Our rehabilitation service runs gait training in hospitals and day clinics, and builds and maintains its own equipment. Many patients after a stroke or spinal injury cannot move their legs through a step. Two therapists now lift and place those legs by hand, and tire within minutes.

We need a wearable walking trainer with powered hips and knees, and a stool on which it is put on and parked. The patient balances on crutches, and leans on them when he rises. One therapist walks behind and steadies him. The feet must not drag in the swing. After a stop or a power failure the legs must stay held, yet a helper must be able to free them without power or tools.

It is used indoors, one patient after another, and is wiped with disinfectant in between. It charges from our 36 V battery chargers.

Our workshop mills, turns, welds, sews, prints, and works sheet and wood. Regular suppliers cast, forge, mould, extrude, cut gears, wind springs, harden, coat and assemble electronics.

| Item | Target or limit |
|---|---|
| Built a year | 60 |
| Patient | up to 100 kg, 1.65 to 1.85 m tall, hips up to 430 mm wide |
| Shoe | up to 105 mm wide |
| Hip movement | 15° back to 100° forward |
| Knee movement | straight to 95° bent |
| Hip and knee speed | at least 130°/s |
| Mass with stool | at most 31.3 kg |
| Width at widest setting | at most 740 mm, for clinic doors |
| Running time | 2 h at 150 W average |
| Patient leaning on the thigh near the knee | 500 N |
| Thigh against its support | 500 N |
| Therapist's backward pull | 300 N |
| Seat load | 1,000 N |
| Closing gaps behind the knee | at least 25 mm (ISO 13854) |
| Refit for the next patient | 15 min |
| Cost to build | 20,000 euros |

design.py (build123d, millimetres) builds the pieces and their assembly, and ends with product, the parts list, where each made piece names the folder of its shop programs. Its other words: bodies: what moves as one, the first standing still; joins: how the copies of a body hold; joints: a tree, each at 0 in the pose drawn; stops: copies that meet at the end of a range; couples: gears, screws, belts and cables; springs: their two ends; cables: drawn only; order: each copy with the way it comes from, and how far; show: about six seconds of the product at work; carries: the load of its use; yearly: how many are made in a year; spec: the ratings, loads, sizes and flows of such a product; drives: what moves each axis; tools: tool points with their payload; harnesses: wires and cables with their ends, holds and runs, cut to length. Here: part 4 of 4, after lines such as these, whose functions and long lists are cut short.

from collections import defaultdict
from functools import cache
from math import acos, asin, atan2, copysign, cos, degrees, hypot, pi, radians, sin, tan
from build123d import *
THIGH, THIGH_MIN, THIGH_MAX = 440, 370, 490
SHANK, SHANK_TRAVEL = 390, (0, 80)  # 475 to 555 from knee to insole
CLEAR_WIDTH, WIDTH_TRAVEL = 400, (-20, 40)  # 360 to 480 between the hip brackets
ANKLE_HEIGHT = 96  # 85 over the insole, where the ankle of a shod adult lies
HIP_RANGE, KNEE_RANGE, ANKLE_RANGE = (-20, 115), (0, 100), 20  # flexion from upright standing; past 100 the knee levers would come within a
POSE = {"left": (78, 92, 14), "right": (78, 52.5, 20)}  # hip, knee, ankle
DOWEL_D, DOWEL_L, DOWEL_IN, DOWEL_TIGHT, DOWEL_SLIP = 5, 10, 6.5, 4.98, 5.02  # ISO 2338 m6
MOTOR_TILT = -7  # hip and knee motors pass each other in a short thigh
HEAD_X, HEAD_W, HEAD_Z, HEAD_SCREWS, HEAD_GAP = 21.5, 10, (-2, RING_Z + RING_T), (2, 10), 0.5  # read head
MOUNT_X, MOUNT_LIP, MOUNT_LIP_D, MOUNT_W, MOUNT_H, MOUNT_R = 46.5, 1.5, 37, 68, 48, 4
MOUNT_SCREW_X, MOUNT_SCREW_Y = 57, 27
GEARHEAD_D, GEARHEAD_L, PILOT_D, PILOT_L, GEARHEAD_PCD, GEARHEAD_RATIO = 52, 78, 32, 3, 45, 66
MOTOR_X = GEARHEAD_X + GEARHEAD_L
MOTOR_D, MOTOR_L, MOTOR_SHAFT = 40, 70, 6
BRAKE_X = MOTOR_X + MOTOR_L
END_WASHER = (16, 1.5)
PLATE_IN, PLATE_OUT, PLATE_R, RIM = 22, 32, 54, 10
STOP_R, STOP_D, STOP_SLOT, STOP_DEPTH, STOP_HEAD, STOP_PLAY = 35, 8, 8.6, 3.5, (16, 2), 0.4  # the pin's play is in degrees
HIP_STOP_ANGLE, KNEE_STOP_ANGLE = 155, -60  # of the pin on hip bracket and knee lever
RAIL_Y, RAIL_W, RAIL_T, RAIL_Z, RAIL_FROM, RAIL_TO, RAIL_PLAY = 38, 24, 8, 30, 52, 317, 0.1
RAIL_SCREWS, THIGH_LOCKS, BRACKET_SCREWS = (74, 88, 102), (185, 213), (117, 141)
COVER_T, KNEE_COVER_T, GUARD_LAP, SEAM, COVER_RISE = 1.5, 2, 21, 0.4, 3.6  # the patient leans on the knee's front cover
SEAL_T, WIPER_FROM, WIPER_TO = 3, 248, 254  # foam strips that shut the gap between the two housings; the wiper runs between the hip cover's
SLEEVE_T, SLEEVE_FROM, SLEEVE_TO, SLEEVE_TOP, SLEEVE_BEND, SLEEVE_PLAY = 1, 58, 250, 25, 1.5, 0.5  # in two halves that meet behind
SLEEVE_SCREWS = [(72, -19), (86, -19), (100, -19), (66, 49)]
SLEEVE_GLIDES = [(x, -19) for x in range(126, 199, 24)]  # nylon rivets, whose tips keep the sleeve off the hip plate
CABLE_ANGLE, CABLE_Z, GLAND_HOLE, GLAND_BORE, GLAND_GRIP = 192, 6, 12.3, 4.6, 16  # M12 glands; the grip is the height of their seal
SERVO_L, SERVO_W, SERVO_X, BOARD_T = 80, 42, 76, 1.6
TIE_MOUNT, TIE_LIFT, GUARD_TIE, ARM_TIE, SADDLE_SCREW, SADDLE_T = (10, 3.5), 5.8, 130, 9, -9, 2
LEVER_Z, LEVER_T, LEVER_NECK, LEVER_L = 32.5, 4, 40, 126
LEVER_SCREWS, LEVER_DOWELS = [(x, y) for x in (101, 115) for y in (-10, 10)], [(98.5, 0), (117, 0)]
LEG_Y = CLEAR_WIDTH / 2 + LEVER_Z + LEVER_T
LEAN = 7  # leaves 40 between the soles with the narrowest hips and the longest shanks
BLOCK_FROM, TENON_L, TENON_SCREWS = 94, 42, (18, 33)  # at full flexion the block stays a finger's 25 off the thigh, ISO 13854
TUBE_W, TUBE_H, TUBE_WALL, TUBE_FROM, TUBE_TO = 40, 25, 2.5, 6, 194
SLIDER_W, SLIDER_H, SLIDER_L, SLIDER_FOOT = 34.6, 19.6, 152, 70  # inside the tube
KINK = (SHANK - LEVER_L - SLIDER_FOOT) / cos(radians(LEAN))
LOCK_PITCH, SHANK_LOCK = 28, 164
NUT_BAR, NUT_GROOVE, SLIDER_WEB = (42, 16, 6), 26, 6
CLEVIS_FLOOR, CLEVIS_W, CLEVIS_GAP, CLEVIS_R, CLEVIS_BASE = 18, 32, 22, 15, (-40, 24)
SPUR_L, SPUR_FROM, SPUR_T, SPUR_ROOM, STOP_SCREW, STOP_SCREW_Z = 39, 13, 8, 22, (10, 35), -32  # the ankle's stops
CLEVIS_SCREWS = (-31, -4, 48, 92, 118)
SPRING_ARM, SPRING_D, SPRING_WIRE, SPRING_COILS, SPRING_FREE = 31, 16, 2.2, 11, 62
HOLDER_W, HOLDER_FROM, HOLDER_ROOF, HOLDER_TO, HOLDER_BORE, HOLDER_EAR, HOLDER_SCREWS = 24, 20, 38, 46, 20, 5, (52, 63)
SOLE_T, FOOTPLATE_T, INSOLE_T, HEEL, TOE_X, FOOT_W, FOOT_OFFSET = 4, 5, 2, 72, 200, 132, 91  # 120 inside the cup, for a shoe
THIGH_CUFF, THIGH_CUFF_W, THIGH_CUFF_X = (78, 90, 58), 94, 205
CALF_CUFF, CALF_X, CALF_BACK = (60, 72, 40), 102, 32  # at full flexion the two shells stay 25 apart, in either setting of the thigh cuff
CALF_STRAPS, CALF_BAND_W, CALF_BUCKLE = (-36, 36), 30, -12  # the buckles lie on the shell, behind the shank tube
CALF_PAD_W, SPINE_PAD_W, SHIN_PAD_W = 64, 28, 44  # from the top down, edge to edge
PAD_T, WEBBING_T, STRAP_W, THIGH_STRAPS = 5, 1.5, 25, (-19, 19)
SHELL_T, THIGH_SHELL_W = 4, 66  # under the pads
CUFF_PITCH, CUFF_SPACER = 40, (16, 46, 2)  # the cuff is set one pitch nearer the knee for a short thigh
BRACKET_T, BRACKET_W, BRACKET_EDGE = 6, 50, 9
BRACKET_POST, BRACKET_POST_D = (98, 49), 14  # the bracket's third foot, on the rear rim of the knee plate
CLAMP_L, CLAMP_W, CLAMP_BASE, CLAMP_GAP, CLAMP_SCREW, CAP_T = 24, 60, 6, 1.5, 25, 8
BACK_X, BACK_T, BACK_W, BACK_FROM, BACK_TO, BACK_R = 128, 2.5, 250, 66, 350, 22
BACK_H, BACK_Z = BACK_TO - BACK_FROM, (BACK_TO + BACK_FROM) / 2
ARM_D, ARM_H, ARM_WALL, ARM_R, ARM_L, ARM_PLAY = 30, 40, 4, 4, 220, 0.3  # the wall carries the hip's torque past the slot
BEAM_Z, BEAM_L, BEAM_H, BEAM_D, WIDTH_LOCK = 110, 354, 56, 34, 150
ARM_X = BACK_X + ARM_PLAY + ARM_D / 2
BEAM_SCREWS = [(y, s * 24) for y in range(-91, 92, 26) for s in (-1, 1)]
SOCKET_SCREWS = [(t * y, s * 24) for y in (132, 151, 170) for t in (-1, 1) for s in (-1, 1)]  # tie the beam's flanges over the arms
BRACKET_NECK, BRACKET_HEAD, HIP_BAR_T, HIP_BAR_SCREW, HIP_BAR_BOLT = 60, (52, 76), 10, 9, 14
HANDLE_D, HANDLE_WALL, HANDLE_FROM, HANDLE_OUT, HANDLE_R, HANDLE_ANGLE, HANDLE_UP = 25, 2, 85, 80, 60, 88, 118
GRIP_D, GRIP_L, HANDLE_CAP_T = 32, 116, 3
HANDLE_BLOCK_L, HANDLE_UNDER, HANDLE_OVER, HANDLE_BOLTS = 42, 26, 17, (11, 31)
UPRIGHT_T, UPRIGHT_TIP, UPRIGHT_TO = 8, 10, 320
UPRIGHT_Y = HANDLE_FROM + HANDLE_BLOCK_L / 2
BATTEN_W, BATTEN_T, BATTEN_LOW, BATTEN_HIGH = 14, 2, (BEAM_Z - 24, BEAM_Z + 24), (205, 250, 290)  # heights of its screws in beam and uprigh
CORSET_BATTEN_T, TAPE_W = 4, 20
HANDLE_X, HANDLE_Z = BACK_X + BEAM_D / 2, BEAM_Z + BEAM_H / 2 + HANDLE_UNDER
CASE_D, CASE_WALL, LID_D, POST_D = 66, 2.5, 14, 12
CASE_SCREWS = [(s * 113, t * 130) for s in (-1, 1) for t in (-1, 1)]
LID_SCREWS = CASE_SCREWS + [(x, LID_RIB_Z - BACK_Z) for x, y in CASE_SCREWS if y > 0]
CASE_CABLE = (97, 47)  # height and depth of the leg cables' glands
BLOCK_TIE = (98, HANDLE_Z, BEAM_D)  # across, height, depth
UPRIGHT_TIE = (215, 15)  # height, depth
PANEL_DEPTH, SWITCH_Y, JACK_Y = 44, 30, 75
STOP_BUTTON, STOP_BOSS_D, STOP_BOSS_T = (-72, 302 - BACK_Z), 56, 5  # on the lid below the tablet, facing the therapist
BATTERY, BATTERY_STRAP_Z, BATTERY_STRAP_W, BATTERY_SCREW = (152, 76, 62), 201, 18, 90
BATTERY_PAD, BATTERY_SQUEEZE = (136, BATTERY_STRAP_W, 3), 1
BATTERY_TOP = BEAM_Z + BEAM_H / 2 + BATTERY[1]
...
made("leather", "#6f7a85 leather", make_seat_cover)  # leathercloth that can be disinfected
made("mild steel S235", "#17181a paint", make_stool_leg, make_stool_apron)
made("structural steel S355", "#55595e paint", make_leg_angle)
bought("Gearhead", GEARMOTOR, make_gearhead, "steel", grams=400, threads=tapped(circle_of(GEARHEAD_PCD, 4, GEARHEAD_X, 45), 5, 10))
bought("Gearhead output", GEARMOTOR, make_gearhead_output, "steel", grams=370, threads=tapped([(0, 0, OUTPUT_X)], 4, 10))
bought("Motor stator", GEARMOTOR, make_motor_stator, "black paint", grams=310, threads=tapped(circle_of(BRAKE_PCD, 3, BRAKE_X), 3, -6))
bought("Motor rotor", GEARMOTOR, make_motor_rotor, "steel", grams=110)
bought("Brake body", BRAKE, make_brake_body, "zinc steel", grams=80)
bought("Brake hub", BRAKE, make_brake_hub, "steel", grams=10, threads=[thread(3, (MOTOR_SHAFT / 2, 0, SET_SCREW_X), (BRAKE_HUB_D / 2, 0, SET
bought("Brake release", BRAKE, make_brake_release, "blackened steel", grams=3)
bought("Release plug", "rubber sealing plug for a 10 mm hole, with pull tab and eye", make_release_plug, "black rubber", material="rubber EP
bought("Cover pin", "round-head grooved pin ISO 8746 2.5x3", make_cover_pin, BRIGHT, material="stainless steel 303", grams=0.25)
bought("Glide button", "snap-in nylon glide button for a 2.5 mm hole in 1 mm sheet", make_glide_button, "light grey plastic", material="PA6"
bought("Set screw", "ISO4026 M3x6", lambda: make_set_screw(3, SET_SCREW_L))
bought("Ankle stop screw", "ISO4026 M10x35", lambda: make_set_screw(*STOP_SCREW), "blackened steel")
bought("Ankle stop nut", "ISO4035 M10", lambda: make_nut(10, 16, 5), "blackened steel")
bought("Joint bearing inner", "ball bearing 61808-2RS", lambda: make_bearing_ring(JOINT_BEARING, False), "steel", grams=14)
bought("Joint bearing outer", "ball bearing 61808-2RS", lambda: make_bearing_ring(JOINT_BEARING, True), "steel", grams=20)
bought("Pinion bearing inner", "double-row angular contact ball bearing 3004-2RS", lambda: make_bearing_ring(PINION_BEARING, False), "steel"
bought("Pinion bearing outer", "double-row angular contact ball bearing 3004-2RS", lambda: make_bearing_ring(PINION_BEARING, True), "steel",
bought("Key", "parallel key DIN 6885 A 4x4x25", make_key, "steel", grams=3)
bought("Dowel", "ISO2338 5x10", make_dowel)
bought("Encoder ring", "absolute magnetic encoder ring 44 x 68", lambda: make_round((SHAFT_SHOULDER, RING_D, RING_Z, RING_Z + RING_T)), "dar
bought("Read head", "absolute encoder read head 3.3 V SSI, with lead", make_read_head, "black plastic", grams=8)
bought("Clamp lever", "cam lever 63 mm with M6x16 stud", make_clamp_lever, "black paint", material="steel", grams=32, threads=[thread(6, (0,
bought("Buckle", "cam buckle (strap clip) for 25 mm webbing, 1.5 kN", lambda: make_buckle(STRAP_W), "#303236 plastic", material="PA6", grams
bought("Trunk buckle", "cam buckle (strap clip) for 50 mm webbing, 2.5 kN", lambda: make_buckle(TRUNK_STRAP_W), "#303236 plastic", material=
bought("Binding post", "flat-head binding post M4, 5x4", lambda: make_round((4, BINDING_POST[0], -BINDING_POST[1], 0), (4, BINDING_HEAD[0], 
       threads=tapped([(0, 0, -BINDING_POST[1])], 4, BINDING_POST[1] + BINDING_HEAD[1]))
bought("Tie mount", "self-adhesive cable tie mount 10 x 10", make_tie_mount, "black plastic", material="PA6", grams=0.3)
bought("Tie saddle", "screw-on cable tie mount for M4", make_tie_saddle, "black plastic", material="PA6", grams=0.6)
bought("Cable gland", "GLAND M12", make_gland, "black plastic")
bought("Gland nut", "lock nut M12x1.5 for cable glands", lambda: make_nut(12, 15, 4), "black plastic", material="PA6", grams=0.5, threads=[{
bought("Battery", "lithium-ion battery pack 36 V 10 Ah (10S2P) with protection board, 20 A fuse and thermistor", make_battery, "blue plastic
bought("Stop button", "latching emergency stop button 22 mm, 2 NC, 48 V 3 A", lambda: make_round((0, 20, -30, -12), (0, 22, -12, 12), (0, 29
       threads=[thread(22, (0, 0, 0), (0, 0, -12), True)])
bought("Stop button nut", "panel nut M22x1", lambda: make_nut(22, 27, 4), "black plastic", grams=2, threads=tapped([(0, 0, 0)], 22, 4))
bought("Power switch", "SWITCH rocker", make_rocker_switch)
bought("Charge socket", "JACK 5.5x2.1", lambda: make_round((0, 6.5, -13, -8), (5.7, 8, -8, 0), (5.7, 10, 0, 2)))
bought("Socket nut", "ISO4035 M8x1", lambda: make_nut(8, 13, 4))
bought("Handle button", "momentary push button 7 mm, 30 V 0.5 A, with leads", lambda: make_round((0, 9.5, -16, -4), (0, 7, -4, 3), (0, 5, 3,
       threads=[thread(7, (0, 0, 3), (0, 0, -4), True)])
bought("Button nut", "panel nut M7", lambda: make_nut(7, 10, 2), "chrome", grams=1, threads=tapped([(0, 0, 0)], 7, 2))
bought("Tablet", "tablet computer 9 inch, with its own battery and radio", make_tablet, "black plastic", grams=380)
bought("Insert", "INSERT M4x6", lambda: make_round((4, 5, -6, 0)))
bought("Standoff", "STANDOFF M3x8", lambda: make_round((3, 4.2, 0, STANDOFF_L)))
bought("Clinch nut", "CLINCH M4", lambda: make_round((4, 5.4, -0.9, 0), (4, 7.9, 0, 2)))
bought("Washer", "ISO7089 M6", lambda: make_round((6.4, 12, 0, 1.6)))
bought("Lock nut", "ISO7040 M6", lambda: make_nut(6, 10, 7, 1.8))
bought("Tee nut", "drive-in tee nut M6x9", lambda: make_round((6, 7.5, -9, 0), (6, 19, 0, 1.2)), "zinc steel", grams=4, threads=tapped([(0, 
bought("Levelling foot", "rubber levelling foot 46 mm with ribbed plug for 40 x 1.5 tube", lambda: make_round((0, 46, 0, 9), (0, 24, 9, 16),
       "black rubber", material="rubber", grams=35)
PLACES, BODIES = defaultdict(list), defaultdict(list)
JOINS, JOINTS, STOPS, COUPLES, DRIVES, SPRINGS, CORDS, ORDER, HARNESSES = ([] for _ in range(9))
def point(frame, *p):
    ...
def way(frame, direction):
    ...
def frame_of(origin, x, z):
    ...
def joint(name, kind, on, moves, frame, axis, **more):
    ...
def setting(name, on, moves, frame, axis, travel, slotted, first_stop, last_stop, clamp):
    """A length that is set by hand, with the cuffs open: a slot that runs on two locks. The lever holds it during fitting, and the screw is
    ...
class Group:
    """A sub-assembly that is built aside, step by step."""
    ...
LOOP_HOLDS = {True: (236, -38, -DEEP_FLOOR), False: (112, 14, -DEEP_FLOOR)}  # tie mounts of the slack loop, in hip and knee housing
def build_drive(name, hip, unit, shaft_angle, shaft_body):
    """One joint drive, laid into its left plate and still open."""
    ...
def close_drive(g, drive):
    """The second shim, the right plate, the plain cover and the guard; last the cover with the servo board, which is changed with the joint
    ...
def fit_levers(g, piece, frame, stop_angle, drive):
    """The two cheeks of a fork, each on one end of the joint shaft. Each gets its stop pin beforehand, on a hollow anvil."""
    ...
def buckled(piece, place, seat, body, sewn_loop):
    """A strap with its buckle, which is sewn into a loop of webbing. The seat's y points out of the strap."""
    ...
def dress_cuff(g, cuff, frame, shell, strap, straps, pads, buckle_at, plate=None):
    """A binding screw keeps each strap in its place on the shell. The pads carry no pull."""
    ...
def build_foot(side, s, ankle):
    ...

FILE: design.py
def build_shank(side, s, knee):
    """From the knee block down. inward is the shank's frame with z toward the other leg."""
    shank, slider_body, dorsiflexion = side + " shank", side + " slider", POSE[side][2]
    inward = knee * FLIP if s > 0 else knee
    lean, eye = inward * Pos(LEVER_L, 0, 0) * Rot(0, -LEAN, 0), inward * Pos(SHANK, 0, KINK * sin(radians(LEAN)))
    upright = frame_of(eye.position, way(knee, Y), way(knee, -X))
    ankle = upright * Rot(0, -dorsiflexion, 0)

    low = Group(side + " slider", slider_body)
    slider = low.put("Shank slider", eye)
    for t in (-1, 1):
        low.many("Ankle bush", eye, [(0, 0, t * SLIDER_H / 2)], t * Z, join=(slider, "press"))
    low.put("Spring holder", upright, -X)
    low.screws("Button", 5, 20, upright, [(-SLIDER_W / 2 - HOLDER_EAR, 0, z) for z in HOLDER_SCREWS], -X)
    low.put("Spring seat", upright * Pos(-SPRING_ARM, 0, HOLDER_ROOF) * FLIP, Z, 25)
    nut = low.put("Nut bar", lean * Pos(SHANK_LOCK, 0, SLIDER_WEB - SLIDER_H / 2), body=shank)

    g = Group(shank, shank)
    g.block = g.put("Knee block", inward)
    tube = g.put("Shank tube", lean, X, 45)
    for t in (-1, 1):
        g.screws("Button", 6, 16, lean, [(x, t * TUBE_W / 2, 0) for x in TENON_SCREWS], t * Y)
    g.take(low, lean, X, 180)
    upper, = g.screws("Button", 6, 16, lean, [(SHANK_LOCKS[0], 0, -TUBE_H / 2)], -Z)
    lever = g.put("Clamp lever", lean * frame_of((SHANK_LOCKS[1], 0, -TUBE_H / 2), polar(1, -115 if s < 0 else 145), -Z), travel=20)
    setting(side + " shank length", shank, slider_body, lean * Pos(SHANK_LOCK, 0, 0), X, SHANK_TRAVEL, slider, lever, upper, [nut, slider])

    below, above = spring_ends(dorsiflexion)
    spring = g.put("Toe spring " + side, ankle * facing(above, below - above) * Pos(0, 0, seat_rims(dorsiflexion)[1]), Z, 25, slider_body)
    SPRINGS.append({"copy": spring, "from": [slider_body, point(ankle, above)], "to": [side + " foot", point(ankle, below)]})
    g.foot = foot = build_foot(side, s, ankle)
    fork = Group(side + " ankle bracket", foot.body)
    bracket = fork.put("Ankle bracket", ankle)
    fork.put("Spring seat", ankle * Pos(-SPRING_ARM, 0, -CLEVIS_FLOOR))
    stop, = fork.many("Ankle stop screw", ankle, [(-SLIDER_W / 2 - STOP_SCREW[1], 0, STOP_SCREW_Z)], -X, 30)
    fork.many("Ankle stop nut", ankle, [(CLEVIS_BASE[0], 0, STOP_SCREW_Z)], -X)
    g.take(fork, ankle, -Z, 60)
    g.put("Ankle pin", ankle * facing((0, -s * CLEVIS_W / 2, 0), -s * Y), Z, 36, foot.body)
    g.put("End washer", ankle * facing((0, s * CLEVIS_W / 2, 0), s * Y), Z, 5, foot.body)
    g.screws("Button", 4, 10, ankle, [(0, s * (CLEVIS_W / 2 + END_WASHER[1]), 0)], s * Y, foot.body)
    g.take(foot, ankle, s * Y, 60)
    g.screws("Button", 6, 16, ankle, [(x, 0, SOLE_T - ANKLE_HEIGHT) for x in CLEVIS_SCREWS], -Z, foot.body)
    ends = [-ANKLE_RANGE - dorsiflexion, ANKLE_RANGE - dorsiflexion]
    joint(side + " ankle", "hinge", slider_body, foot.body, ankle, -Y, range=ends)
    STOPS.extend({"joint": side + " ankle", "at": at, "between": [end, slider]} for at, end in zip(ends, (bracket, stop)))

    collar = lean * Pos(CALF_X, 0, 0)
    g.put("Cuff clamp", collar)
    g.put("Clamp cap", collar * Pos(0, 0, -TUBE_H / 2 - CAP_T), -Z)
    g.screws("Button", 5, 20, collar, [(0, t * CLAMP_SCREW, -TUBE_H / 2 - CAP_T) for t in (-1, 1)], -Z)
    cuff = collar * CLAMP_SEAT * frame_of((0, s * CALF_BACK, SHELL_T + CALF_CUFF[0]), -Z, -s * X)
    shell = g.put("Calf shell", cuff, -X)
    g.screws("Sunk", 5, 12, cuff, CALF_SHELL_SINKS, -X)
    g.put("Spine pad", cuff * frame_of((CALF_CUFF[0], 0, 0), Y, -X), join=(shell, "glue"))
    pads = {"Calf pad": s * (SPINE_PAD_W + CALF_PAD_W) / 2, "Shin pad": -s * (SPINE_PAD_W + SHIN_PAD_W) / 2}
    dress_cuff(g, CALF_CUFF, cuff, shell, "Calf strap", CALF_STRAPS, pads, frame_of((CALF_CUFF[0] + SHELL_T, CALF_BUCKLE, 0), Y, -Z), "Shin plate")
    return g

def build_leg(side, s, slide):
    hip_angle, knee_angle, _ = POSE[side]
    arm, centre = side + " arm", (0, s * LEG_Y, HIP_Z)
    thigh = frame_of(centre, -Z, Y) * Rot(0, 0, hip_angle)
    lower, knee = thigh * Pos(THIGH, 0, 0) * Rot(0, 0, 180), thigh * Pos(THIGH, 0, 0) * Rot(0, 0, -knee_angle)
    joint(side + " hip", "hinge", arm, side + " hip housing", thigh, Z, range=[end - hip_angle for end in HIP_RANGE])
    joint(side + " knee", "hinge", side + " knee housing", side + " shank", knee, -Z, range=[end - knee_angle for end in KNEE_RANGE])

    g = Group(side + " leg", side + " hip housing")
    g.hip, g.knee = build_drive(side + " hip", True, thigh, 270 - hip_angle, arm), build_drive(side + " knee", False, lower, 180 - knee_angle, side + " shank")
    g.take(g.hip)
    face, locks = RAIL_Z + RAIL_T, {}

    def fit_rail(t):
        rail = g.put("Thigh rail", lower * Pos(0, -RAIL_Y, t * (RAIL_Z + RAIL_T / 2)), t * Z, body=g.knee.body)
        if t < 0:
            g.take(g.knee, thigh, X, 200)
        g.screws("Button", 6, 16, lower, [(x, -RAIL_Y, t * face) for x in RAIL_SCREWS], t * Z, g.knee.body)
        plain = THIGH_LOCKS[:1] if t == s else THIGH_LOCKS
        g.many("Washer", thigh, [(x, RAIL_Y, t * face) for x in plain], t * Z, body=g.hip.body)
        locks[t] = [rail, *g.screws("Button", 6, 16, thigh, [(x, RAIL_Y, t * (face + 1.6)) for x in plain], t * Z, g.hip.body)]
        if t == s:
            locks[t].append(g.put("Clamp lever", thigh * frame_of((THIGH_LOCKS[1], RAIL_Y, t * face), X, t * Z), travel=20, body=g.hip.body))

    fit_rail(-1)
    close_drive(g, g.hip)
    close_drive(g, g.knee)
    fit_rail(1)
    rail, screw, lever = locks[s]
    setting(side + " thigh length", g.hip.body, g.knee.body, thigh * Pos(THIGH_LOCKS[1], RAIL_Y, 0), X, (THIGH_MIN - THIGH, THIGH_MAX - THIGH), rail, lever, screw, [lever, rail])
    sleeves = {-1: g.put("Thigh sleeve left", lower * Plane.YZ.location, -Y, 40), 1: g.put("Thigh sleeve right", lower * Plane.YZ.location * FLIP, -Y, 40)}
    for t, sleeve in sleeves.items():
        g.many("Glide button", lower, level(SLEEVE_GLIDES, t * (PLATE_OUT + SLEEVE_T)), t * Z, join=(sleeve, "snap"))
        g.screws("Button", 3, 6, lower, level(SLEEVE_SCREWS, t * (PLATE_OUT + SLEEVE_T)), t * Z)
        g.put("Side seal", lower * Pos(0, 0, t * (PLATE_OUT + SEAL_T / 2)), t * Z, join=(locks[t][0], "glue"))

    fit_levers(g, "Knee lever", knee, KNEE_STOP_ANGLE, g.knee)
    g.shank = build_shank(side, s, knee)
    g.take(g.shank, knee, X, 40)
    for t in (-1, 1):
        g.many("Dowel", knee, level(LEVER_DOWELS, t * (LEVER_Z - DOWEL_IN)), t * Z, body=g.shank.body, join=(g.shank.block, "press"))
        g.screws("Button", 5, 12, knee, level(LEVER_SCREWS, t * (LEVER_Z + LEVER_T)), t * Z, g.shank.body)
        g.screws("Button", 4, 4, knee, [(STOP_R, 0, t * (LEVER_Z + LEVER_T))], t * Z, g.shank.body)

    cheek = frame_of(centre, X, -Y)
    fit_levers(g, "Hip bracket", cheek, HIP_STOP_ANGLE, g.hip)
    tube = Pos(centre) * Pos(ARM_X, 0, BEAM_Z)
    g.arm = g.put("Pelvic arm", slide, -X, 80, arm)
    g.put("Hip bar", tube * Pos(0, 0, ARM_H / 2), Z, 25, arm)
    g.put("Hip bar", tube * FLIP * Pos(0, 0, ARM_H / 2), Z, 45, arm)
    for t in (-1, 1):  # the bars are drawn onto the tube first; the play of their end screws takes up its size
        g.screws("Cap", 6, 60, tube, [(0, t * HIP_BAR_BOLT, t * (ARM_H / 2 + HIP_BAR_T))], t * Z, arm)
    for t in (-1, 1):
        g.screws("Button", 5, 12, cheek, level(HIP_BAR_SCREWS, t * (LEVER_Z + LEVER_T)), t * Z, arm)
    saddle = tube * FLIP * Pos(ARM_TIE, 0, ARM_H / 2 + HIP_BAR_T)
    g.tie = g.put("Tie saddle", saddle, body=arm)
    g.screws("Button", 4, 10, saddle, [(0, SADDLE_SCREW, SADDLE_T)], body=arm)

    g.screws("Button", 5, 10, lower, [(*BRACKET_POST, s * (PLATE_OUT + SLEEVE_T))], s * Z)
    g.many("Bracket post", lower, [(*BRACKET_POST, -s * (PLATE_OUT + SLEEVE_T))], -s * Z)
    g.put("Cuff bracket", lower * Pos(0, 0, -s * (face + BRACKET_T / 2)), -s * Z)
    g.screws("Button", 6, 12, lower, [(x, -RAIL_Y, -s * (face + BRACKET_T)) for x in BRACKET_SCREWS], -s * Z)
    g.screws("Button", 5, 20, lower, [(*BRACKET_POST, -s * (face + BRACKET_T))], -s * Z)
    for t in (-1, 1):
        g.put("Cuff spacer", lower * frame_of((THIGH_CUFF_X + t * CUFF_PITCH, 0, -s * (face + BRACKET_T)), X, -s * Z))
    cuff = thigh * frame_of((THIGH - THIGH_CUFF_X, 0, -s * (face + BRACKET_T + CUFF_SPACER[2] + SHELL_T + THIGH_CUFF[0])), s * Z, -s * X)
    shell = g.put("Thigh shell", cuff, -X)
    g.screws("Sunk", 5, 12, cuff, THIGH_SHELL_SINKS, -X)
    dress_cuff(g, THIGH_CUFF, cuff, shell, "Thigh strap", THIGH_STRAPS, {"Thigh pad": 0}, frame_of((0, THIGH_CUFF[1], 0), -X, -Z))
    return g


def build_stool():
    g = Group("stool", "stool")
    under = Pos(*STOOL_AT, SEAT_UNDER)
    board = g.put("Seat board", under)
    g.many("Tee nut", under, level(SEAT_ANGLE_SCREWS + SEAT_APRON_SCREWS, BOARD_PLY), join=(board, "press"))
    g.put("Seat cushion", under, join=(board, "glue"))
    g.put("Seat cover", under, Z, 45, join=(board, "glue"))  # wrapped under the board and stapled
    for s in (-1, 1):
        g.put("Stool apron", under * Pos(s * STOOL_LEG_X, 0, -APRON_H / 2), -Z)
        for t in (-1, 1):
            g.put("Leg angle", under * frame_of((s * ANGLE_X, t * STOOL_LEG_Y, 0), s * X, -s * Y), -Y)
    g.screws("Button", 6, 12, under, level(SEAT_APRON_SCREWS, -STOOL_LEG_WALL), -Z, travel=APRON_H + 14)
    g.screws("Button", 6, 16, under, level(SEAT_ANGLE_SCREWS, -ANGLE_T), -Z)
    for s in (-1, 1):
        for t in (-1, 1):
            top, leg = under * Pos(s * STOOL_LEG_X, t * STOOL_LEG_Y, 0), Group(f"stool leg {len(PLACES['Stool leg']) + 1}", g.body)
            tube = leg.put("Stool leg", top)
            leg.put("Levelling foot", top * Pos(0, 0, -SEAT_UNDER), -Z, join=(tube, "press"))
            for z in reversed(LEG_BOLTS):
                leg.put("Leg sleeve", top * frame_of((0, 0, -z), Z, X), X, z + 10)
                leg.screws("Button", 6, 55, top, [(s * STOOL_LEG_D / 2, 0, -z)], s * X)
            g.take(leg, top, s * X, 25)
            g.many("Lock nut", top, [(-s * (STOOL_LEG_D / 2 + ANGLE_T), 0, -z) for z in LEG_BOLTS], -s * X)
    return g


def build_handle(g, side, s):
    root = PELVIS * frame_of((HANDLE_X, s * HANDLE_FROM, HANDLE_Z), s * Y, Z)
    tip = root * facing(handle_path() @ 1, handle_path() % 1)
    block = g.put("Back upright", PELVIS * frame_of((HANDLE_X, s * UPRIGHT_Y, HANDLE_Z), X, -Y), X, 40)
    tube = g.put("Handle", root, X, 50, join=(block, "glue"))  # bedded in epoxy, so that it has no play on its bolts
    g.screws("Cap", 6, 50, root, [(x, 0, HANDLE_OVER) for x in HANDLE_BOLTS])
    g.put("Grip", tip, Z, GRIP_L + 5, join=(tube, "glue"))
    c = Group(side + " handle cap", "pelvis")
    c.put("Handle cap", tip, join=(tube, "glue"))
    button = c.put("Handle button", tip * Pos(0, 0, HANDLE_CAP_T), -Z)
    c.put("Button nut", tip * Pos(0, 0, HANDLE_CAP_T))
    g.take(c, tip, Z, 20)
    return block, root, tip, button


def build_exoskeleton():
    g = Group("exoskeleton", "pelvis")
    g.put("Pelvic beam", BACK * Pos(0, BEAM_Z - BACK_Z, 0))
    plate = g.put("Back plate", BACK, -Z)
    g.screws("Button", 4, 10, BACK, level(raised(BEAM_SCREWS + SOCKET_SCREWS, BEAM_Z), -BACK_T), -Z, grade="10.9")
    g.many("Standoff", BACK, level(STANDOFFS, -BACK_T), join=(plate, "press"))
    g.many("Clinch nut", BACK, level(BATTERY_SCREWS, -BACK_T), -Z, join=(plate, "press"))
    g.many("Clinch nut", BACK, level(raised(SHOULDER_SCREWS, 0), 0), join=(plate, "press"))
    g.legs, g.handles, g.ties = {}, {}, {}
    for side, s in SIDES.items():
        slide, rear = PELVIS * frame_of((ARM_X, 0, BEAM_Z), s * Y, X), BACK_X + BEAM_D - ARM_X
        g.legs[side] = leg = build_leg(side, s, slide)
        g.take(leg, slide, X, 160)
        nut = g.put("Nut bar", slide * Pos(WIDTH_LOCK, 0, ARM_D / 2 - ARM_WALL - NUT_BAR[2]), X, 170)
        screw, = g.screws("Button", 6, 16, slide, [(WIDTH_LOCK - LOCK_PITCH / 2, 0, rear)])
        lever = g.put("Clamp lever", slide * Pos(WIDTH_LOCK + LOCK_PITCH / 2, 0, rear) * Rot(0, 0, s * 90), travel=20)
        setting(side + " width", "pelvis", side + " arm", slide * Pos(WIDTH_LOCK, 0, 0), X, WIDTH_TRAVEL, leg.arm, lever, screw, [nut, leg.arm])
        block, *g.handles[side] = build_handle(g, side, s)
        y, z, depth = BLOCK_TIE
        g.ties[side, "block"] = g.put("Tie mount", BACK * Pos(s * y, z - BACK_Z, depth) * Rot(0, 0, 90), join=(block, "glue"))
        g.ties[side, "upright"] = g.put("Tie mount", PELVIS * frame_of((BACK_X + UPRIGHT_TIE[1], s * (UPRIGHT_Y - UPRIGHT_T / 2), UPRIGHT_TIE[0]), X, -s * Y), join=(block, "glue"))

    deck = STANDOFF_L - BACK_T
    g.power, g.main = g.put("Power board", BACK * Pos(0, POWER_Z - BACK_Z, deck)), g.put("Main board", BACK * Pos(0, MAIN_Z - BACK_Z, deck))
    g.screws("Button", 3, 6, BACK, level(STANDOFFS, deck + BOARD_T))
    g.battery = g.put("Battery", BACK * Pos(0, BATTERY_TOP - BATTERY[1] / 2 - BACK_Z, 0))
    tray = Group("battery strap", "pelvis")
    strap = tray.put("Battery strap", BACK * Pos(0, BATTERY_STRAP_Z - BACK_Z, 0) * Rot(90, 0, 0))
    tray.put("Battery pad", BACK * Pos(0, BATTERY_STRAP_Z - BACK_Z, BATTERY[2] - BATTERY_SQUEEZE), -Z, 70, join=(strap, "glue"))
    g.take(tray, BACK, Z, 70)
    g.screws("Button", 4, 6, BACK, level(BATTERY_SCREWS, COVER_T))

    c = Group("back case", "pelvis")
    g.case = c.put("Back case", BACK)
    c.many("Insert", BACK, level(CASE_SCREWS, 0), -Z, join=(g.case, "press"))
    c.many("Insert", BACK, level(LID_SCREWS + STALK_THROUGH, CASE_D), join=(g.case, "press"))
    top = lambda y: BACK * frame_of((y, BACK_H / 2, PANEL_DEPTH), X, Y)
    g.switch = c.put("Power switch", top(SWITCH_Y), join=(g.case, "snap"))
    g.socket = c.put("Charge socket", top(JACK_Y))
    c.put("Socket nut", top(JACK_Y) * Pos(0, 0, -CASE_WALL) * FLIP, travel=15)
    g.glands = {}
    for side, s in SIDES.items():
        wall = BACK * frame_of((s * BACK_W / 2, CASE_CABLE[0] - BACK_Z, CASE_CABLE[1]), Y, s * X)
        g.glands[side] = c.put("Cable gland", wall, travel=10), wall
        c.put("Gland nut", wall * Pos(0, 0, -CASE_WALL) * FLIP, travel=10)
    g.take(c, BACK, Z, 80)
    front = BACK * Pos(0, 0, -BACK_T)
    g.screws("Button", 4, 8, front, level(CASE_SCREWS, 0), -Z)

    rear = BACK * Pos(0, 0, CASE_D + LID_D)
    c, g.stop_at = Group("back lid", "pelvis"), rear * Pos(*STOP_BUTTON, 0)
    lid = c.put("Back lid", BACK * Pos(0, 0, CASE_D))
    g.stop = c.put("Stop button", g.stop_at, travel=40)
    c.put("Stop button nut", g.stop_at * Pos(0, 0, -STOP_BOSS_T) * FLIP, travel=32)
    g.take(c, BACK, Z, 40)
    g.screws("Button", 4, 10, BACK, level(LID_SCREWS, CASE_D + 4))
    g.many("Insert", rear, level(STALK_ON_RIB, 0), join=(lid, "press"))
    h, cradle_at = Group("tablet holder", "pelvis"), rear * Pos(0, TABLET_Z - BACK_Z, STALK_T)
    cradle = h.put("Tablet cradle", cradle_at)
    h.many("Insert", rear, level(raised(STALK_HIGH, 0), STALK_T), -Z, join=(cradle, "press"))
    h.put("Tablet stalk", rear, -Z)
    h.screws("Button", 4, 10, rear, level(raised(STALK_HIGH, 0), 0), -Z)
    g.take(h, BACK, Z, 20)
    g.screws("Button", 4, 10, rear, level(STALK_ON_RIB, STALK_T))
    g.screws("Button", 4, 25, rear, level(STALK_THROUGH, STALK_T))
    g.put("Tablet", cradle_at * Pos(0, 0, CRADLE_BOSS + CRADLE_WALL), Y, TABLET[1] + 10, join=(cradle, "rests"))

    cushion = front * Pos(0, (CORSET_FROM + CORSET_TO) / 2 - BACK_Z, -STIFFENER_T) * Rot(0, 180, 0)
    stiffener = g.put("Corset stiffener", front, -Z)
    foam = g.put("Back foam", cushion, join=(stiffener, "glue"))
    g.put("Back pad", cushion, join=(foam, "glue"))  # its edge is turned under the foam
    wings, belts, roots = {}, {}, {s: PELVIS * frame_of((CORSET_BACK, s * UPRIGHT_Y, 0), -Y, -X) for s in SIDES.values()}
    for side, s in SIDES.items():
        for part in ("Belly", "Chest"):
            w, place = Group(f"{side} {part.lower()} wing", "pelvis"), PELVIS * (FLIP if s < 0 else Location())
            wings[part, side] = w.put(f"{part} wing {side}", place)
            w.put(part + " tape", roots[s], -Z, join=(wings[part, side], "sew"))
            w.put(f"{part} lining {side}", place, Z, 160, join=(wings[part, side], "glue"))
            g.take(w, place, -X, 30)
    for part, z in zip(("Belly", "Chest"), TRUNK_STRAPS):
        seat = PELVIS * frame_of((CORSET_FRONT - WEBBING_T, 0, z), Y, Z)
        buckle = g.put("Trunk buckle", seat * Rot(-90, 0, 0))
        belts[part] = g.put("Trunk strap", seat, join=(buckle, "clamp"), in_place="threaded")  # buckle and wings are sewn to it beforehand
        JOINS.extend([belts[part], wings[part, side], "sew"] for side in SIDES)
    for root in roots.values():
        g.put("Corset batten", root * Pos(0, 0, CORSET_T))
        g.screws("Button", 4, 20, root, [(0, z, CORSET_T + CORSET_BATTEN_T) for z in BATTEN_LOW + BATTEN_HIGH])
    for side, s in SIDES.items():
        place, lug = PELVIS * frame_of((0, s * SHOULDER_Y, 0), X, -Y), PELVIS * frame_of((BACK_X - BACK_T - PAD_T, s * SHOULDER_Y, STRAP_PLATE_Z), Y, -X)
        strap = buckled("Shoulder strap", place, place * frame_of((SHOULDER_X - PAD_T, SHOULDER_BUCKLE, 0), Y, Z), g.body, "Shoulder loop")
        g.take(strap, place, -X, 240)
        g.put("Strap plate", lug)
        g.screws("Button", 4, 12, lug, [(x, 0, BATTEN_T) for x in STRAP_PLATE_SCREWS])
        g.tongue("Shoulder tongue", place, strap, belts["Belly"])
    return g


SIDES = {"left": -1, "right": 1}
HIP_Z = ANKLE_HEIGHT + SHANK * cos(radians(POSE["left"][2])) + THIGH * cos(radians(POSE["left"][0]))
PELVIS = Pos(0, 0, HIP_Z)
BACK = PELVIS * frame_of((BACK_X, 0, BACK_Z), Y, X)
stool, exoskeleton = build_stool(), build_exoskeleton()
whole = Group("", "")
whole.take(stool)
whole.take(exoskeleton, PELVIS, Z, 100)
ORDER += whole.steps


def hip_over_foot(hip, knee):
    """The hip axis, from the ankle of a foot that stands flat."""
    return Vector(THIGH * sin(radians(hip)) + SHANK * sin(radians(hip - knee)), 0, THIGH * cos(radians(hip)) + SHANK * cos(radians(hip - knee)))


# The device only sits on the stool and rises from it on its legs
UPRIGHT = (8, 4, -4)
SEATED = hip_over_foot(*POSE["left"][:2])
STANDING = hip_over_foot(*UPRIGHT[:2]) - SEATED
joint("rise", "slide", "stool", "pelvis", PELVIS, STANDING.normalized(), range=[0, round(STANDING.length, 1)], loose=True)
DEPTH = {"stool": 0}
while len(DEPTH) < len(BODIES):
    DEPTH.update({j["moves"]: DEPTH[j["on"]] + 1 for j in JOINTS if j["on"] in DEPTH})
JOINTS.sort(key=lambda j: DEPTH[j["on"]])


# ======== Wiring
# Rails: VBAT 36 V 20 A from the battery. VM 36 V 10 A for each leg, through a fuse and a MOSFET of the power board whose gate runs through the stop button.
#   VL 36 V 1.25 A through the power switch. +5V 0.5 A from VL on the power board, and +3V3 from it on the main board. +12V 0.5 A and +3V3 from VL on each servo board.
# Each motor (4.7 A, 11.8 A at peak): its servo board's bridge, J3, "motor". Its Hall sensors and encoder: J4, "sensors". Each joint's read head: J5, "angle".
#   The peak flows only in the windings, at low speed: each servo board limits what it draws from VM to 4.7 A.
# Each of the four brakes (0.14 A, fused from RUN): Q7 and J6, "brake". VM, VL, RUN and CAN reach the hip's board by "leg", and go on to the knee's by "thigh".
# Stop button: J4 of the power board, "stop button"; one contact cuts VM, the other RUN, which shuts the brakes. Without any supply, each lets go while its cord is pulled.
# Handle buttons: J2 and J3 of the main board, "handle". The tilt sensor is on the main board.

COLOURS = dict(zip("VM VBRAKE VBAT CHARGE +5V +3V3 GND VL RUN CANH CANL U V W".split(), "red red red red red red black orange violet yellow green red black white".split()))
SPARE_COLOURS = "brown blue yellow brown grey green blue white".split()
FINE, HEAVY = "AWG28 PTFE", "AWG20 PTFE"


def socket(board, ref, **more):
    return {"board": board, "ref": ref, **more}


def lead(on, frame, at, out, row, pitch, by="lead"):
    return {"on": on, "by": by, "at": point(frame, *at), "out": way(frame, out), "row": way(frame, row), "pitch": pitch}


def tie(on, frame, at, along, **more):
    return {"tie": on, "at": point(frame, *at), "along": way(frame, along), **more}


def gland(by, frame):
    return {"by": by, "at": point(frame, 0, 0, GLAND_GRIP), "along": way(frame, Z)}


def led(frame, *points):
    return [point(frame, *p) for p in points]


def harness(name, after, first, route, last, pins, size=FINE, amps=0.1, heavy=(), rename={}, cover=None):
    """Pin to pin between two ends. route: free lengths, points and holds in turn; heavy: the nets that carry a motor's current."""
    holds = {f"hold{k}": stop for k, stop in enumerate(route) if isinstance(stop, dict)}
    via = ["a", *(f"hold{k}" if isinstance(stop, dict) else stop for k, stop in enumerate(route)), "b"]
    nets = list(enumerate(pins.split(), 1))
    wires = [[rename.get(net, net), f"a.{k}", f"b.{k}", f"{HEAVY if net in heavy else size} {COLOURS.get(net, SPARE_COLOURS[k - 1])}", 4.7 if net in heavy else amps]
             for k, net in nets if not net.startswith("CAN")]
    pair = [[net, str(k), str(k), COLOURS[net], 0.05] for k, net in nets if net.startswith("CAN")]
    HARNESSES.append({"name": name, "after": after, "ends": {"a": first, "b": last}, "holds": holds, "runs": [{"via": via, "cover": cover} if cover else via], "wires": wires,
                      "cables": [{"kind": "2xAWG28 twisted pair robot cable", "d": 1.5, "from": "a", "to": "b", "cores": pair}] * bool(pair)})


def wire_drive(name, drive):
    unit, motor, stator, after, slant = drive.unit, drive.unit * Rot(0, 0, MOTOR_TILT), drive.motor.stator, drive.head, Vector(0, 1, -1).normalized()
    on_stator = lambda x, pitch: lead(stator, motor, X * (MOTOR_X + x) + slant * MOTOR_D / 2, slant, X, pitch)
    on_gearhead = tie(drive.motor.case, motor, X * (MOTOR_X - 22) + slant * (GEARHEAD_D / 2 + 1.5), X)
    harness(name + " motor", after, socket(drive.board, "J3"), [104, *led(unit, (94, 22, -12), (108, 34, -12), (124, 28, -16), (138, 10, -19))], on_stator(10, 1.6), MOTOR_PINS, heavy=MOTOR_PINS.split())
    harness(name + " sensors", after, socket(drive.board, "J4"), [88, *led(unit, (94, 24, -16), (84, 15, -16), (98, 9, -18)), on_gearhead, 62, *led(unit, (158, 3, -20))], on_stator(24, 0.9), SENSOR_PINS)
    harness(name + " angle", after, socket(drive.board, "J5"), [65, *led(unit, (52, 35, 2), (42, 33, -3), (36, 34, 6))], lead(drive.head, motor, (MOUNT_X - 12.5, MOUNT_SCREW_Y + HEAD_W / 2, 16.5), Y, Z, 0.9), ANGLE_PINS)
    harness(name + " brake", after, socket(drive.board, "J6"), [130, *led(unit, (112, 18, 19), (128, 4, 22), (150, 16, 19)), tie(stator, motor, (BRAKE_X - 20, 15, 15), X), 35],
            lead(drive.motor.brake, motor, (BRAKE_X + 10, 12, 12), (0, 1, 1), X, 1), BRAKE_PINS, amps=0.14)


def wire_leg(side, s, leg):
    hip, knee, power = leg.hip, leg.knee, ("VM", "GND")
    loop_hip, loop_knee = (tie(d.tie, d.unit, Vector(LOOP_HOLDS[d.hip]) + TIE_LIFT * Z, X) for d in (hip, knee))
    harness(side + " thigh", f"@{side} knee drive", socket(hip.board, "J2"),
            [125, *led(hip.unit, (118, 17, 14), (128, 2, 24), (150, -12, 25)), tie(hip.motor.stator, hip.unit * Rot(0, 0, MOTOR_TILT), (BRAKE_X - 24, 0, MOTOR_D / 2 + 2), X),
             100, *led(hip.unit, (225, -29, 22), (240, -31, 14), (246, -34, -8)), loop_hip, 206, *led(hip.unit, (200, -38, -26), (185, -23, -26), (200, -8, -26), (290, -8, -25)), loop_knee,
             85, *led(knee.unit, (92, 13, -21), (82, 22, -10), (92, 22, 2))], socket(knee.board, "J2"), BUS_PINS, amps=0.2, heavy=power, cover="twisted")
    on_block = tie(exoskeleton.ties[side, "block"], PELVIS, (BACK_X + BLOCK_TIE[2] + TIE_LIFT, s * BLOCK_TIE[0], BLOCK_TIE[1]), Z, after="@back case")
    harness(side + " leg", f"@{side} hip drive guard", socket(exoskeleton.power, "J2" if s < 0 else "J3", after="@back case", fitted_in_place=True),
            [100, *led(PELVIS, (BACK_X + 46, s * 90, 220)), on_block, 118, *led(PELVIS, (BACK_X + 44, s * 88, 115)), {**gland(*exoskeleton.glands[side]), "after": "@back case"},
             185, *led(PELVIS, (200, s * 190, 72)), tie(leg.tie, PELVIS, (ARM_X + ARM_TIE, s * LEG_Y, BEAM_Z - ARM_H / 2 - HIP_BAR_T - TIE_LIFT), X, after=leg.tie),
             200, *led(hip.unit, (*polar(95, CABLE_ANGLE), CABLE_Z)), gland(hip.gland, hip.gland_at),
             80, tie(hip.guard_tie, hip.unit, (*polar(PLATE_R - TIE_LIFT, GUARD_TIE), CABLE_Z), polar(1, GUARD_TIE - 90), after=hip.guard_tie),
             74, *led(hip.unit, (-12, 47, 13), (6, 46, 14))], socket(hip.board, "J1"), BUS_PINS, amps=0.3, heavy=power, rename={"VM": f"VM_{side[0].upper()}>VM"}, cover="sleeve")
    wire_drive(side + " hip", hip)
    wire_drive(side + " knee", knee)


def wire_back():
    power, main, after, top = exoskeleton.power, exoskeleton.main, "@back case", PELVIS * Pos(BACK_X + PANEL_DEPTH, 0, BACK_TO)
    harness("battery", after, socket(power, "J1"), [50], lead(exoskeleton.battery, PELVIS, (BACK_X + 52, 0, BATTERY_TOP), Z, Y, 5), BATTERY_PINS, "AWG12 PTFE", 18.8)
    harness("controller", after, socket(power, "J7"), [55], socket(main, "J1"), LINK_PINS, amps=0.3, cover="twisted")
    harness("stop button", after, socket(power, "J4"), [95], lead(exoskeleton.stop, exoskeleton.stop_at, (0, 0, -30), -Z, X, 4, "solder"), STOP_PINS, "AWG24", 0.6)
    harness("power switch", after, socket(power, "J5"), [95], lead(exoskeleton.switch, top, (0, SWITCH_Y, -17), -Z, Y, 7, "solder"), SWITCH_PINS, "AWG24", 1)
    harness("charger", after, socket(power, "J6"), [100], lead(exoskeleton.socket, top, (0, JACK_Y, -13), -Z, Y, 4, "solder"), CHARGE_PINS, "AWG22", 2)
    for side, s in SIDES.items():
        root, tip, button = exoskeleton.handles[side]
        inside = [Vector(handle_path() @ share) + 6.5 * s * Y for share in (0, 0.15, 0.35, 0.5, 0.7)]
        on_upright = tie(exoskeleton.ties[side, "upright"], PELVIS, (BACK_X + UPRIGHT_TIE[1], s * (UPRIGHT_Y - UPRIGHT_T / 2 - TIE_LIFT), UPRIGHT_TIE[0]), Z, after=after)
        harness(side + " handle", after, socket(main, "J2" if s < 0 else "J3", keyed="each reaches only its own socket"),
                [120, *led(PELVIS, (BACK_X + 16, s * 96, 280), (BACK_X + 16, s * 98, 246)), on_upright, 345, *led(PELVIS, (BACK_X + 12, s * 88, 196), (BACK_X + 11, s * 80.5, 180)), *led(root, *inside)],
                lead(button, tip, (0, 0, HANDLE_CAP_T - 16), -Z, X, 2), side.upper() + " GND")


for side, s in SIDES.items():
    wire_leg(side, s, exoskeleton.legs[side])
wire_back()


def stance(left, right, seconds, risen=1):
    move = {f"{side} {name}": angle - drawn for side, angles in zip(SIDES, (left, right)) for name, angle, drawn in zip(("hip", "knee", "ankle"), angles, POSE[side])}
    return {"move": {"rise": round(risen * STANDING.length, 1), **move}, "seconds": seconds}


def rising(knee):
    hip = min((k / 20 for k in range(1600)), key=lambda angle: (hip_over_foot(angle, knee) - SEATED).cross(STANDING).length + 1e6 * (knee - angle > 30))
    return {**stance(*[(hip, knee, knee - hip)] * 2, 0.1, (hip_over_foot(hip, knee) - SEATED).length / STANDING.length), "steady": True}


STEP = [(24, 44, 19), (42, 70, 12), (30, 12, 5), (22, 36, 14), UPRIGHT]
SHOW = [stance(POSE["left"], (87, 58, 20), 0.3, 0), stance(POSE["left"], (87, 95, 13), 0.4, 0), stance(POSE["left"], POSE["left"], 0.3, 0),
        *map(rising, range(POSE["left"][1] - 2, UPRIGHT[1], -5)), stance(UPRIGHT, UPRIGHT, 0.2),
        *(stance(UPRIGHT, leg, 0.4) for leg in STEP), *(stance(leg, UPRIGHT, 0.4) for leg in STEP)]

def copies(piece):
    shape = SHAPES[piece]()
    return [place * shape for place in PLACES[piece]]


if __name__ == "__main__":
    assembly = Compound(children=[
        *copies("Hip plate left"),  # Hip plate left
        *copies("Hip plate right"),  # Hip plate right
        *copies("Knee plate left"),  # Knee plate left
        *copies("Knee plate right"),  # Knee plate right
        *copies("Thigh rail"),  # Thigh rail
        *copies("Knee lever left"),  # Knee lever left
        *copies("Knee lever right"),  # Knee lever right
        *copies("Hip bracket left"),  # Hip bracket left
        *copies("Hip bracket right"),  # Hip bracket right
        *copies("Knee block"),  # Knee block
        *copies("Shank slider"),  # Shank slider
        *copies("Hip bar"),  # Hip bar
        *copies("Footplate"),  # Footplate
        *copies("Cuff bracket"),  # Cuff bracket
        *copies("Thigh shell"),  # Thigh shell
        *copies("Calf shell"),  # Calf shell
        *copies("Knee front cover"),  # Knee front cover
        *copies("Clamp cap"),  # Clamp cap
        *copies("Ankle bracket"),  # Ankle bracket
        *copies("Spring holder"),  # Spring holder
        *copies("Joint shaft"),  # Joint shaft
        *copies("Tablet stalk"),  # Tablet stalk
        *copies("Motor mount"),  # Motor mount
        *copies("Gearhead adapter"),  # Gearhead adapter
        *copies("Spacer"),  # Spacer
        *copies("Heat spreader"),  # Heat spreader
        *copies("Shank tube"),  # Shank tube
        *copies("Cuff clamp"),  # Cuff clamp
        *copies("Pelvic beam"),  # Pelvic beam
        *copies("Pelvic arm"),  # Pelvic arm
        *copies("Back upright"),  # Back upright
        *copies("Handle cap"),  # Handle cap
        *copies("Back plate"),  # Back plate
        *copies("Corset batten"),  # Corset batten
        *copies("Foot batten"),  # Foot batten
        *copies("Strap plate"),  # Strap plate
        *copies("Cuff spacer"),  # Cuff spacer
        *copies("Bracket post"),  # Bracket post
        *copies("Hip front cover"),  # Hip front cover
        *copies("Hip rear cover"),  # Hip rear cover
        *copies("Knee rear cover"),  # Knee rear cover
        *copies("Hip guard"),  # Hip guard
        *copies("Knee guard"),  # Knee guard
        *copies("Thigh sleeve left"),  # Thigh sleeve left
        *copies("Thigh sleeve right"),  # Thigh sleeve right
        *copies("Battery strap"),  # Battery strap
        *copies("Bevel pinion"),  # Bevel pinion
        *copies("Bevel wheel"),  # Bevel wheel
        *copies("Stop pin"),  # Stop pin
        *copies("Ankle pin"),  # Ankle pin
        *copies("Mesh shim"),  # Mesh shim
        *copies("Spring seat"),  # Spring seat
        *copies("End washer"),  # End washer
        *copies("Bearing shim"),  # Bearing shim
        *copies("Nut bar"),  # Nut bar
        *copies("Leg sleeve"),  # Leg sleeve
        *copies("Ankle bush"),  # Ankle bush
        *copies("Toe spring left"),  # Toe spring left
        *copies("Toe spring right"),  # Toe spring right
        *copies("Back case"),  # Back case
        *copies("Back lid"),  # Back lid
        *copies("Heel cup"),  # Heel cup
        *copies("Gear case left"),  # Gear case left
        *copies("Gear case right"),  # Gear case right
        *copies("Tablet cradle"),  # Tablet cradle
        *copies("Handle"),  # Handle
        *copies("Corset stiffener"),  # Corset stiffener
        *copies("Shin plate"),  # Shin plate
        *copies("Glide strip"),  # Glide strip
        *copies("Felt ring"),  # Felt ring
        *copies("Sole"),  # Sole
        *copies("Grip"),  # Grip
        *copies("Thermal pad"),  # Thermal pad
        *copies("Thigh pad"),  # Thigh pad
        *copies("Calf pad"),  # Calf pad
        *copies("Shin pad"),  # Shin pad
        *copies("Spine pad"),  # Spine pad
        *copies("Back pad"),  # Back pad
        *copies("Belly wing left"),  # Belly wing left
        *copies("Belly wing right"),  # Belly wing right
        *copies("Chest wing left"),  # Chest wing left
        *copies("Chest wing right"),  # Chest wing right
        *copies("Insole"),  # Insole
        *copies("Instep strap"),  # Instep strap
        *copies("Midfoot strap"),  # Midfoot strap
        *copies("Toe strap"),  # Toe strap
        *copies("Shoulder strap"),  # Shoulder strap
        *copies("Thigh strap"),  # Thigh strap
        *copies("Calf strap"),  # Calf strap
        *copies("Trunk strap"),  # Trunk strap
        *copies("Foot loop"),  # Foot loop
        *copies("Shoulder loop"),  # Shoulder loop
        *copies("Belly tape"),  # Belly tape
        *copies("Chest tape"),  # Chest tape
        *copies("Shoulder tongue"),  # Shoulder tongue
        *copies("Instep tongue"),  # Instep tongue
        *copies("Midfoot tongue"),  # Midfoot tongue
        *copies("Toe tongue"),  # Toe tongue
        *copies("Servo board"),  # Servo board
        *copies("Power board"),  # Power board
        *copies("Main board"),  # Main board
        *copies("Seat board"),  # Seat board
        *copies("Seat cushion"),  # Seat cushion
        *copies("Back foam"),  # Back foam
        *copies("Battery pad"),  # Battery pad
        *copies("Belly lining left"),  # Belly lining left
        *copies("Belly lining right"),  # Belly lining right
        *copies("Chest lining left"),  # Chest lining left
        *copies("Chest lining right"),  # Chest lining right
        *copies("Cover wiper"),  # Cover wiper
        *copies("Side seal"),  # Side seal
        *copies("Seat cover"),  # Seat cover
        *copies("Stool leg"),  # Stool leg
        *copies("Stool apron"),  # Stool apron
        *copies("Leg angle"),  # Leg angle
        *copies("Gearhead"),  # Gearhead
        *copies("Gearhead output"),  # Gearhead output
        *copies("Motor stator"),  # Motor stator
        *copies("Motor rotor"),  # Motor rotor
        *copies("Brake body"),  # Brake body
        *copies("Brake hub"),  # Brake hub
        *copies("Brake release"),  # Brake release
        *copies("Release plug"),  # Release plug
        *copies("Cover pin"),  # Cover pin
        *copies("Glide button"),  # Glide button
        *copies("Set screw"),  # Set screw
        *copies("Ankle stop screw"),  # Ankle stop screw
        *copies("Ankle stop nut"),  # Ankle stop nut
        *copies("Joint bearing inner"),  # Joint bearing inner
        *copies("Joint bearing outer"),  # Joint bearing outer
        *copies("Pinion bearing inner"),  # Pinion bearing inner
        *copies("Pinion bearing outer"),  # Pinion bearing outer
        *copies("Key"),  # Key
        *copies("Dowel"),  # Dowel
        *copies("Encoder ring"),  # Encoder ring
        *copies("Read head"),  # Read head
        *copies("Clamp lever"),  # Clamp lever
        *copies("Buckle"),  # Buckle
        *copies("Trunk buckle"),  # Trunk buckle
        *copies("Binding post"),  # Binding post
        *copies("Tie mount"),  # Tie mount
        *copies("Tie saddle"),  # Tie saddle
        *copies("Cable gland"),  # Cable gland
        *copies("Gland nut"),  # Gland nut
        *copies("Battery"),  # Battery
        *copies("Stop button"),  # Stop button
        *copies("Stop button nut"),  # Stop button nut
        *copies("Power switch"),  # Power switch
        *copies("Charge socket"),  # Charge socket
        *copies("Socket nut"),  # Socket nut
        *copies("Handle button"),  # Handle button
        *copies("Button nut"),  # Button nut
        *copies("Tablet"),  # Tablet
        *copies("Insert"),  # Insert
        *copies("Standoff"),  # Standoff
        *copies("Clinch nut"),  # Clinch nut
        *copies("Washer"),  # Washer
        *copies("Lock nut"),  # Lock nut
        *copies("Tee nut"),  # Tee nut
        *copies("Levelling foot"),  # Levelling foot
        *copies("Button screw M6x12"),  # Button screw M6x12
        *copies("Button screw M6x16"),  # Button screw M6x16
        *copies("Button screw M6x55"),  # Button screw M6x55
        *copies("Button screw M4x10"),  # Button screw M4x10
        *copies("Button screw M4x10 10.9"),  # Button screw M4x10 10.9
        *copies("Sunk screw M4x10"),  # Sunk screw M4x10
        *copies("Sunk screw M5x12"),  # Sunk screw M5x12
        *copies("Cap screw M4x12"),  # Cap screw M4x12
        *copies("Button screw M3x20"),  # Button screw M3x20
        *copies("Button screw M3x30"),  # Button screw M3x30
        *copies("Sunk screw M5x16"),  # Sunk screw M5x16
        *copies("Sunk screw M4x16"),  # Sunk screw M4x16
        *copies("Button screw M3x6"),  # Button screw M3x6
        *copies("Tapping screw"),  # Tapping screw
        *copies("Binding screw M4x12"),  # Binding screw M4x12
        *copies("Binding screw M4x8"),  # Binding screw M4x8
        *copies("Button screw M5x20"),  # Button screw M5x20
        *copies("Binding screw M4x5"),  # Binding screw M4x5
        *copies("Button screw M5x12"),  # Button screw M5x12
        *copies("Button screw M4x4"),  # Button screw M4x4
        *copies("Cap screw M6x60"),  # Cap screw M6x60
        *copies("Button screw M5x10"),  # Button screw M5x10
        *copies("Cap screw M6x50"),  # Cap screw M6x50
        *copies("Button screw M4x6"),  # Button screw M4x6
        *copies("Button screw M4x8"),  # Button screw M4x8
        *copies("Button screw M4x25"),  # Button screw M4x25
        *copies("Button screw M4x20"),  # Button screw M4x20
        *copies("Button screw M4x12"),  # Button screw M4x12
    ])

product = {
    "name": "Lower-limb rehabilitation exoskeleton",
    "yearly": 60,
    "pieces": PIECES,
    "bodies": dict(BODIES),
    "joins": JOINS,
    "joints": JOINTS,
    "stops": STOPS,
    "couples": COUPLES,
    "springs": SPRINGS,
    "cables": CORDS,
    "drives": DRIVES,
    "harnesses": HARNESSES,
    "order": ORDER,
    "show": SHOW,
    "tools": [{"on": leg.shank.foot.plate, "at": leg.shank.foot.sole, "payload_kg": 6.7} for leg in exoskeleton.legs.values()],
    "carries": [{"on": [leg.shank.foot.plate for leg in exoskeleton.legs.values()], "newtons": 1000}, {"on": ["Seat cover-1"], "newtons": 1000}],
    "spec": {"grams": 23000 + 400 + 7900,  # the device, and estimates for tablet and stool
             "volts": 36, "watts": 150, "run_hours": 2,
             "loads": [{"on": "Knee front cover-1", "newtons": 500, "way": [0, 0, -1]}, {"on": "Thigh shell-1", "newtons": 500, "way": [0, 0, -1]},
                       {"on": "Handle-1", "newtons": 300, "way": [1, 0, 0]}]},
}
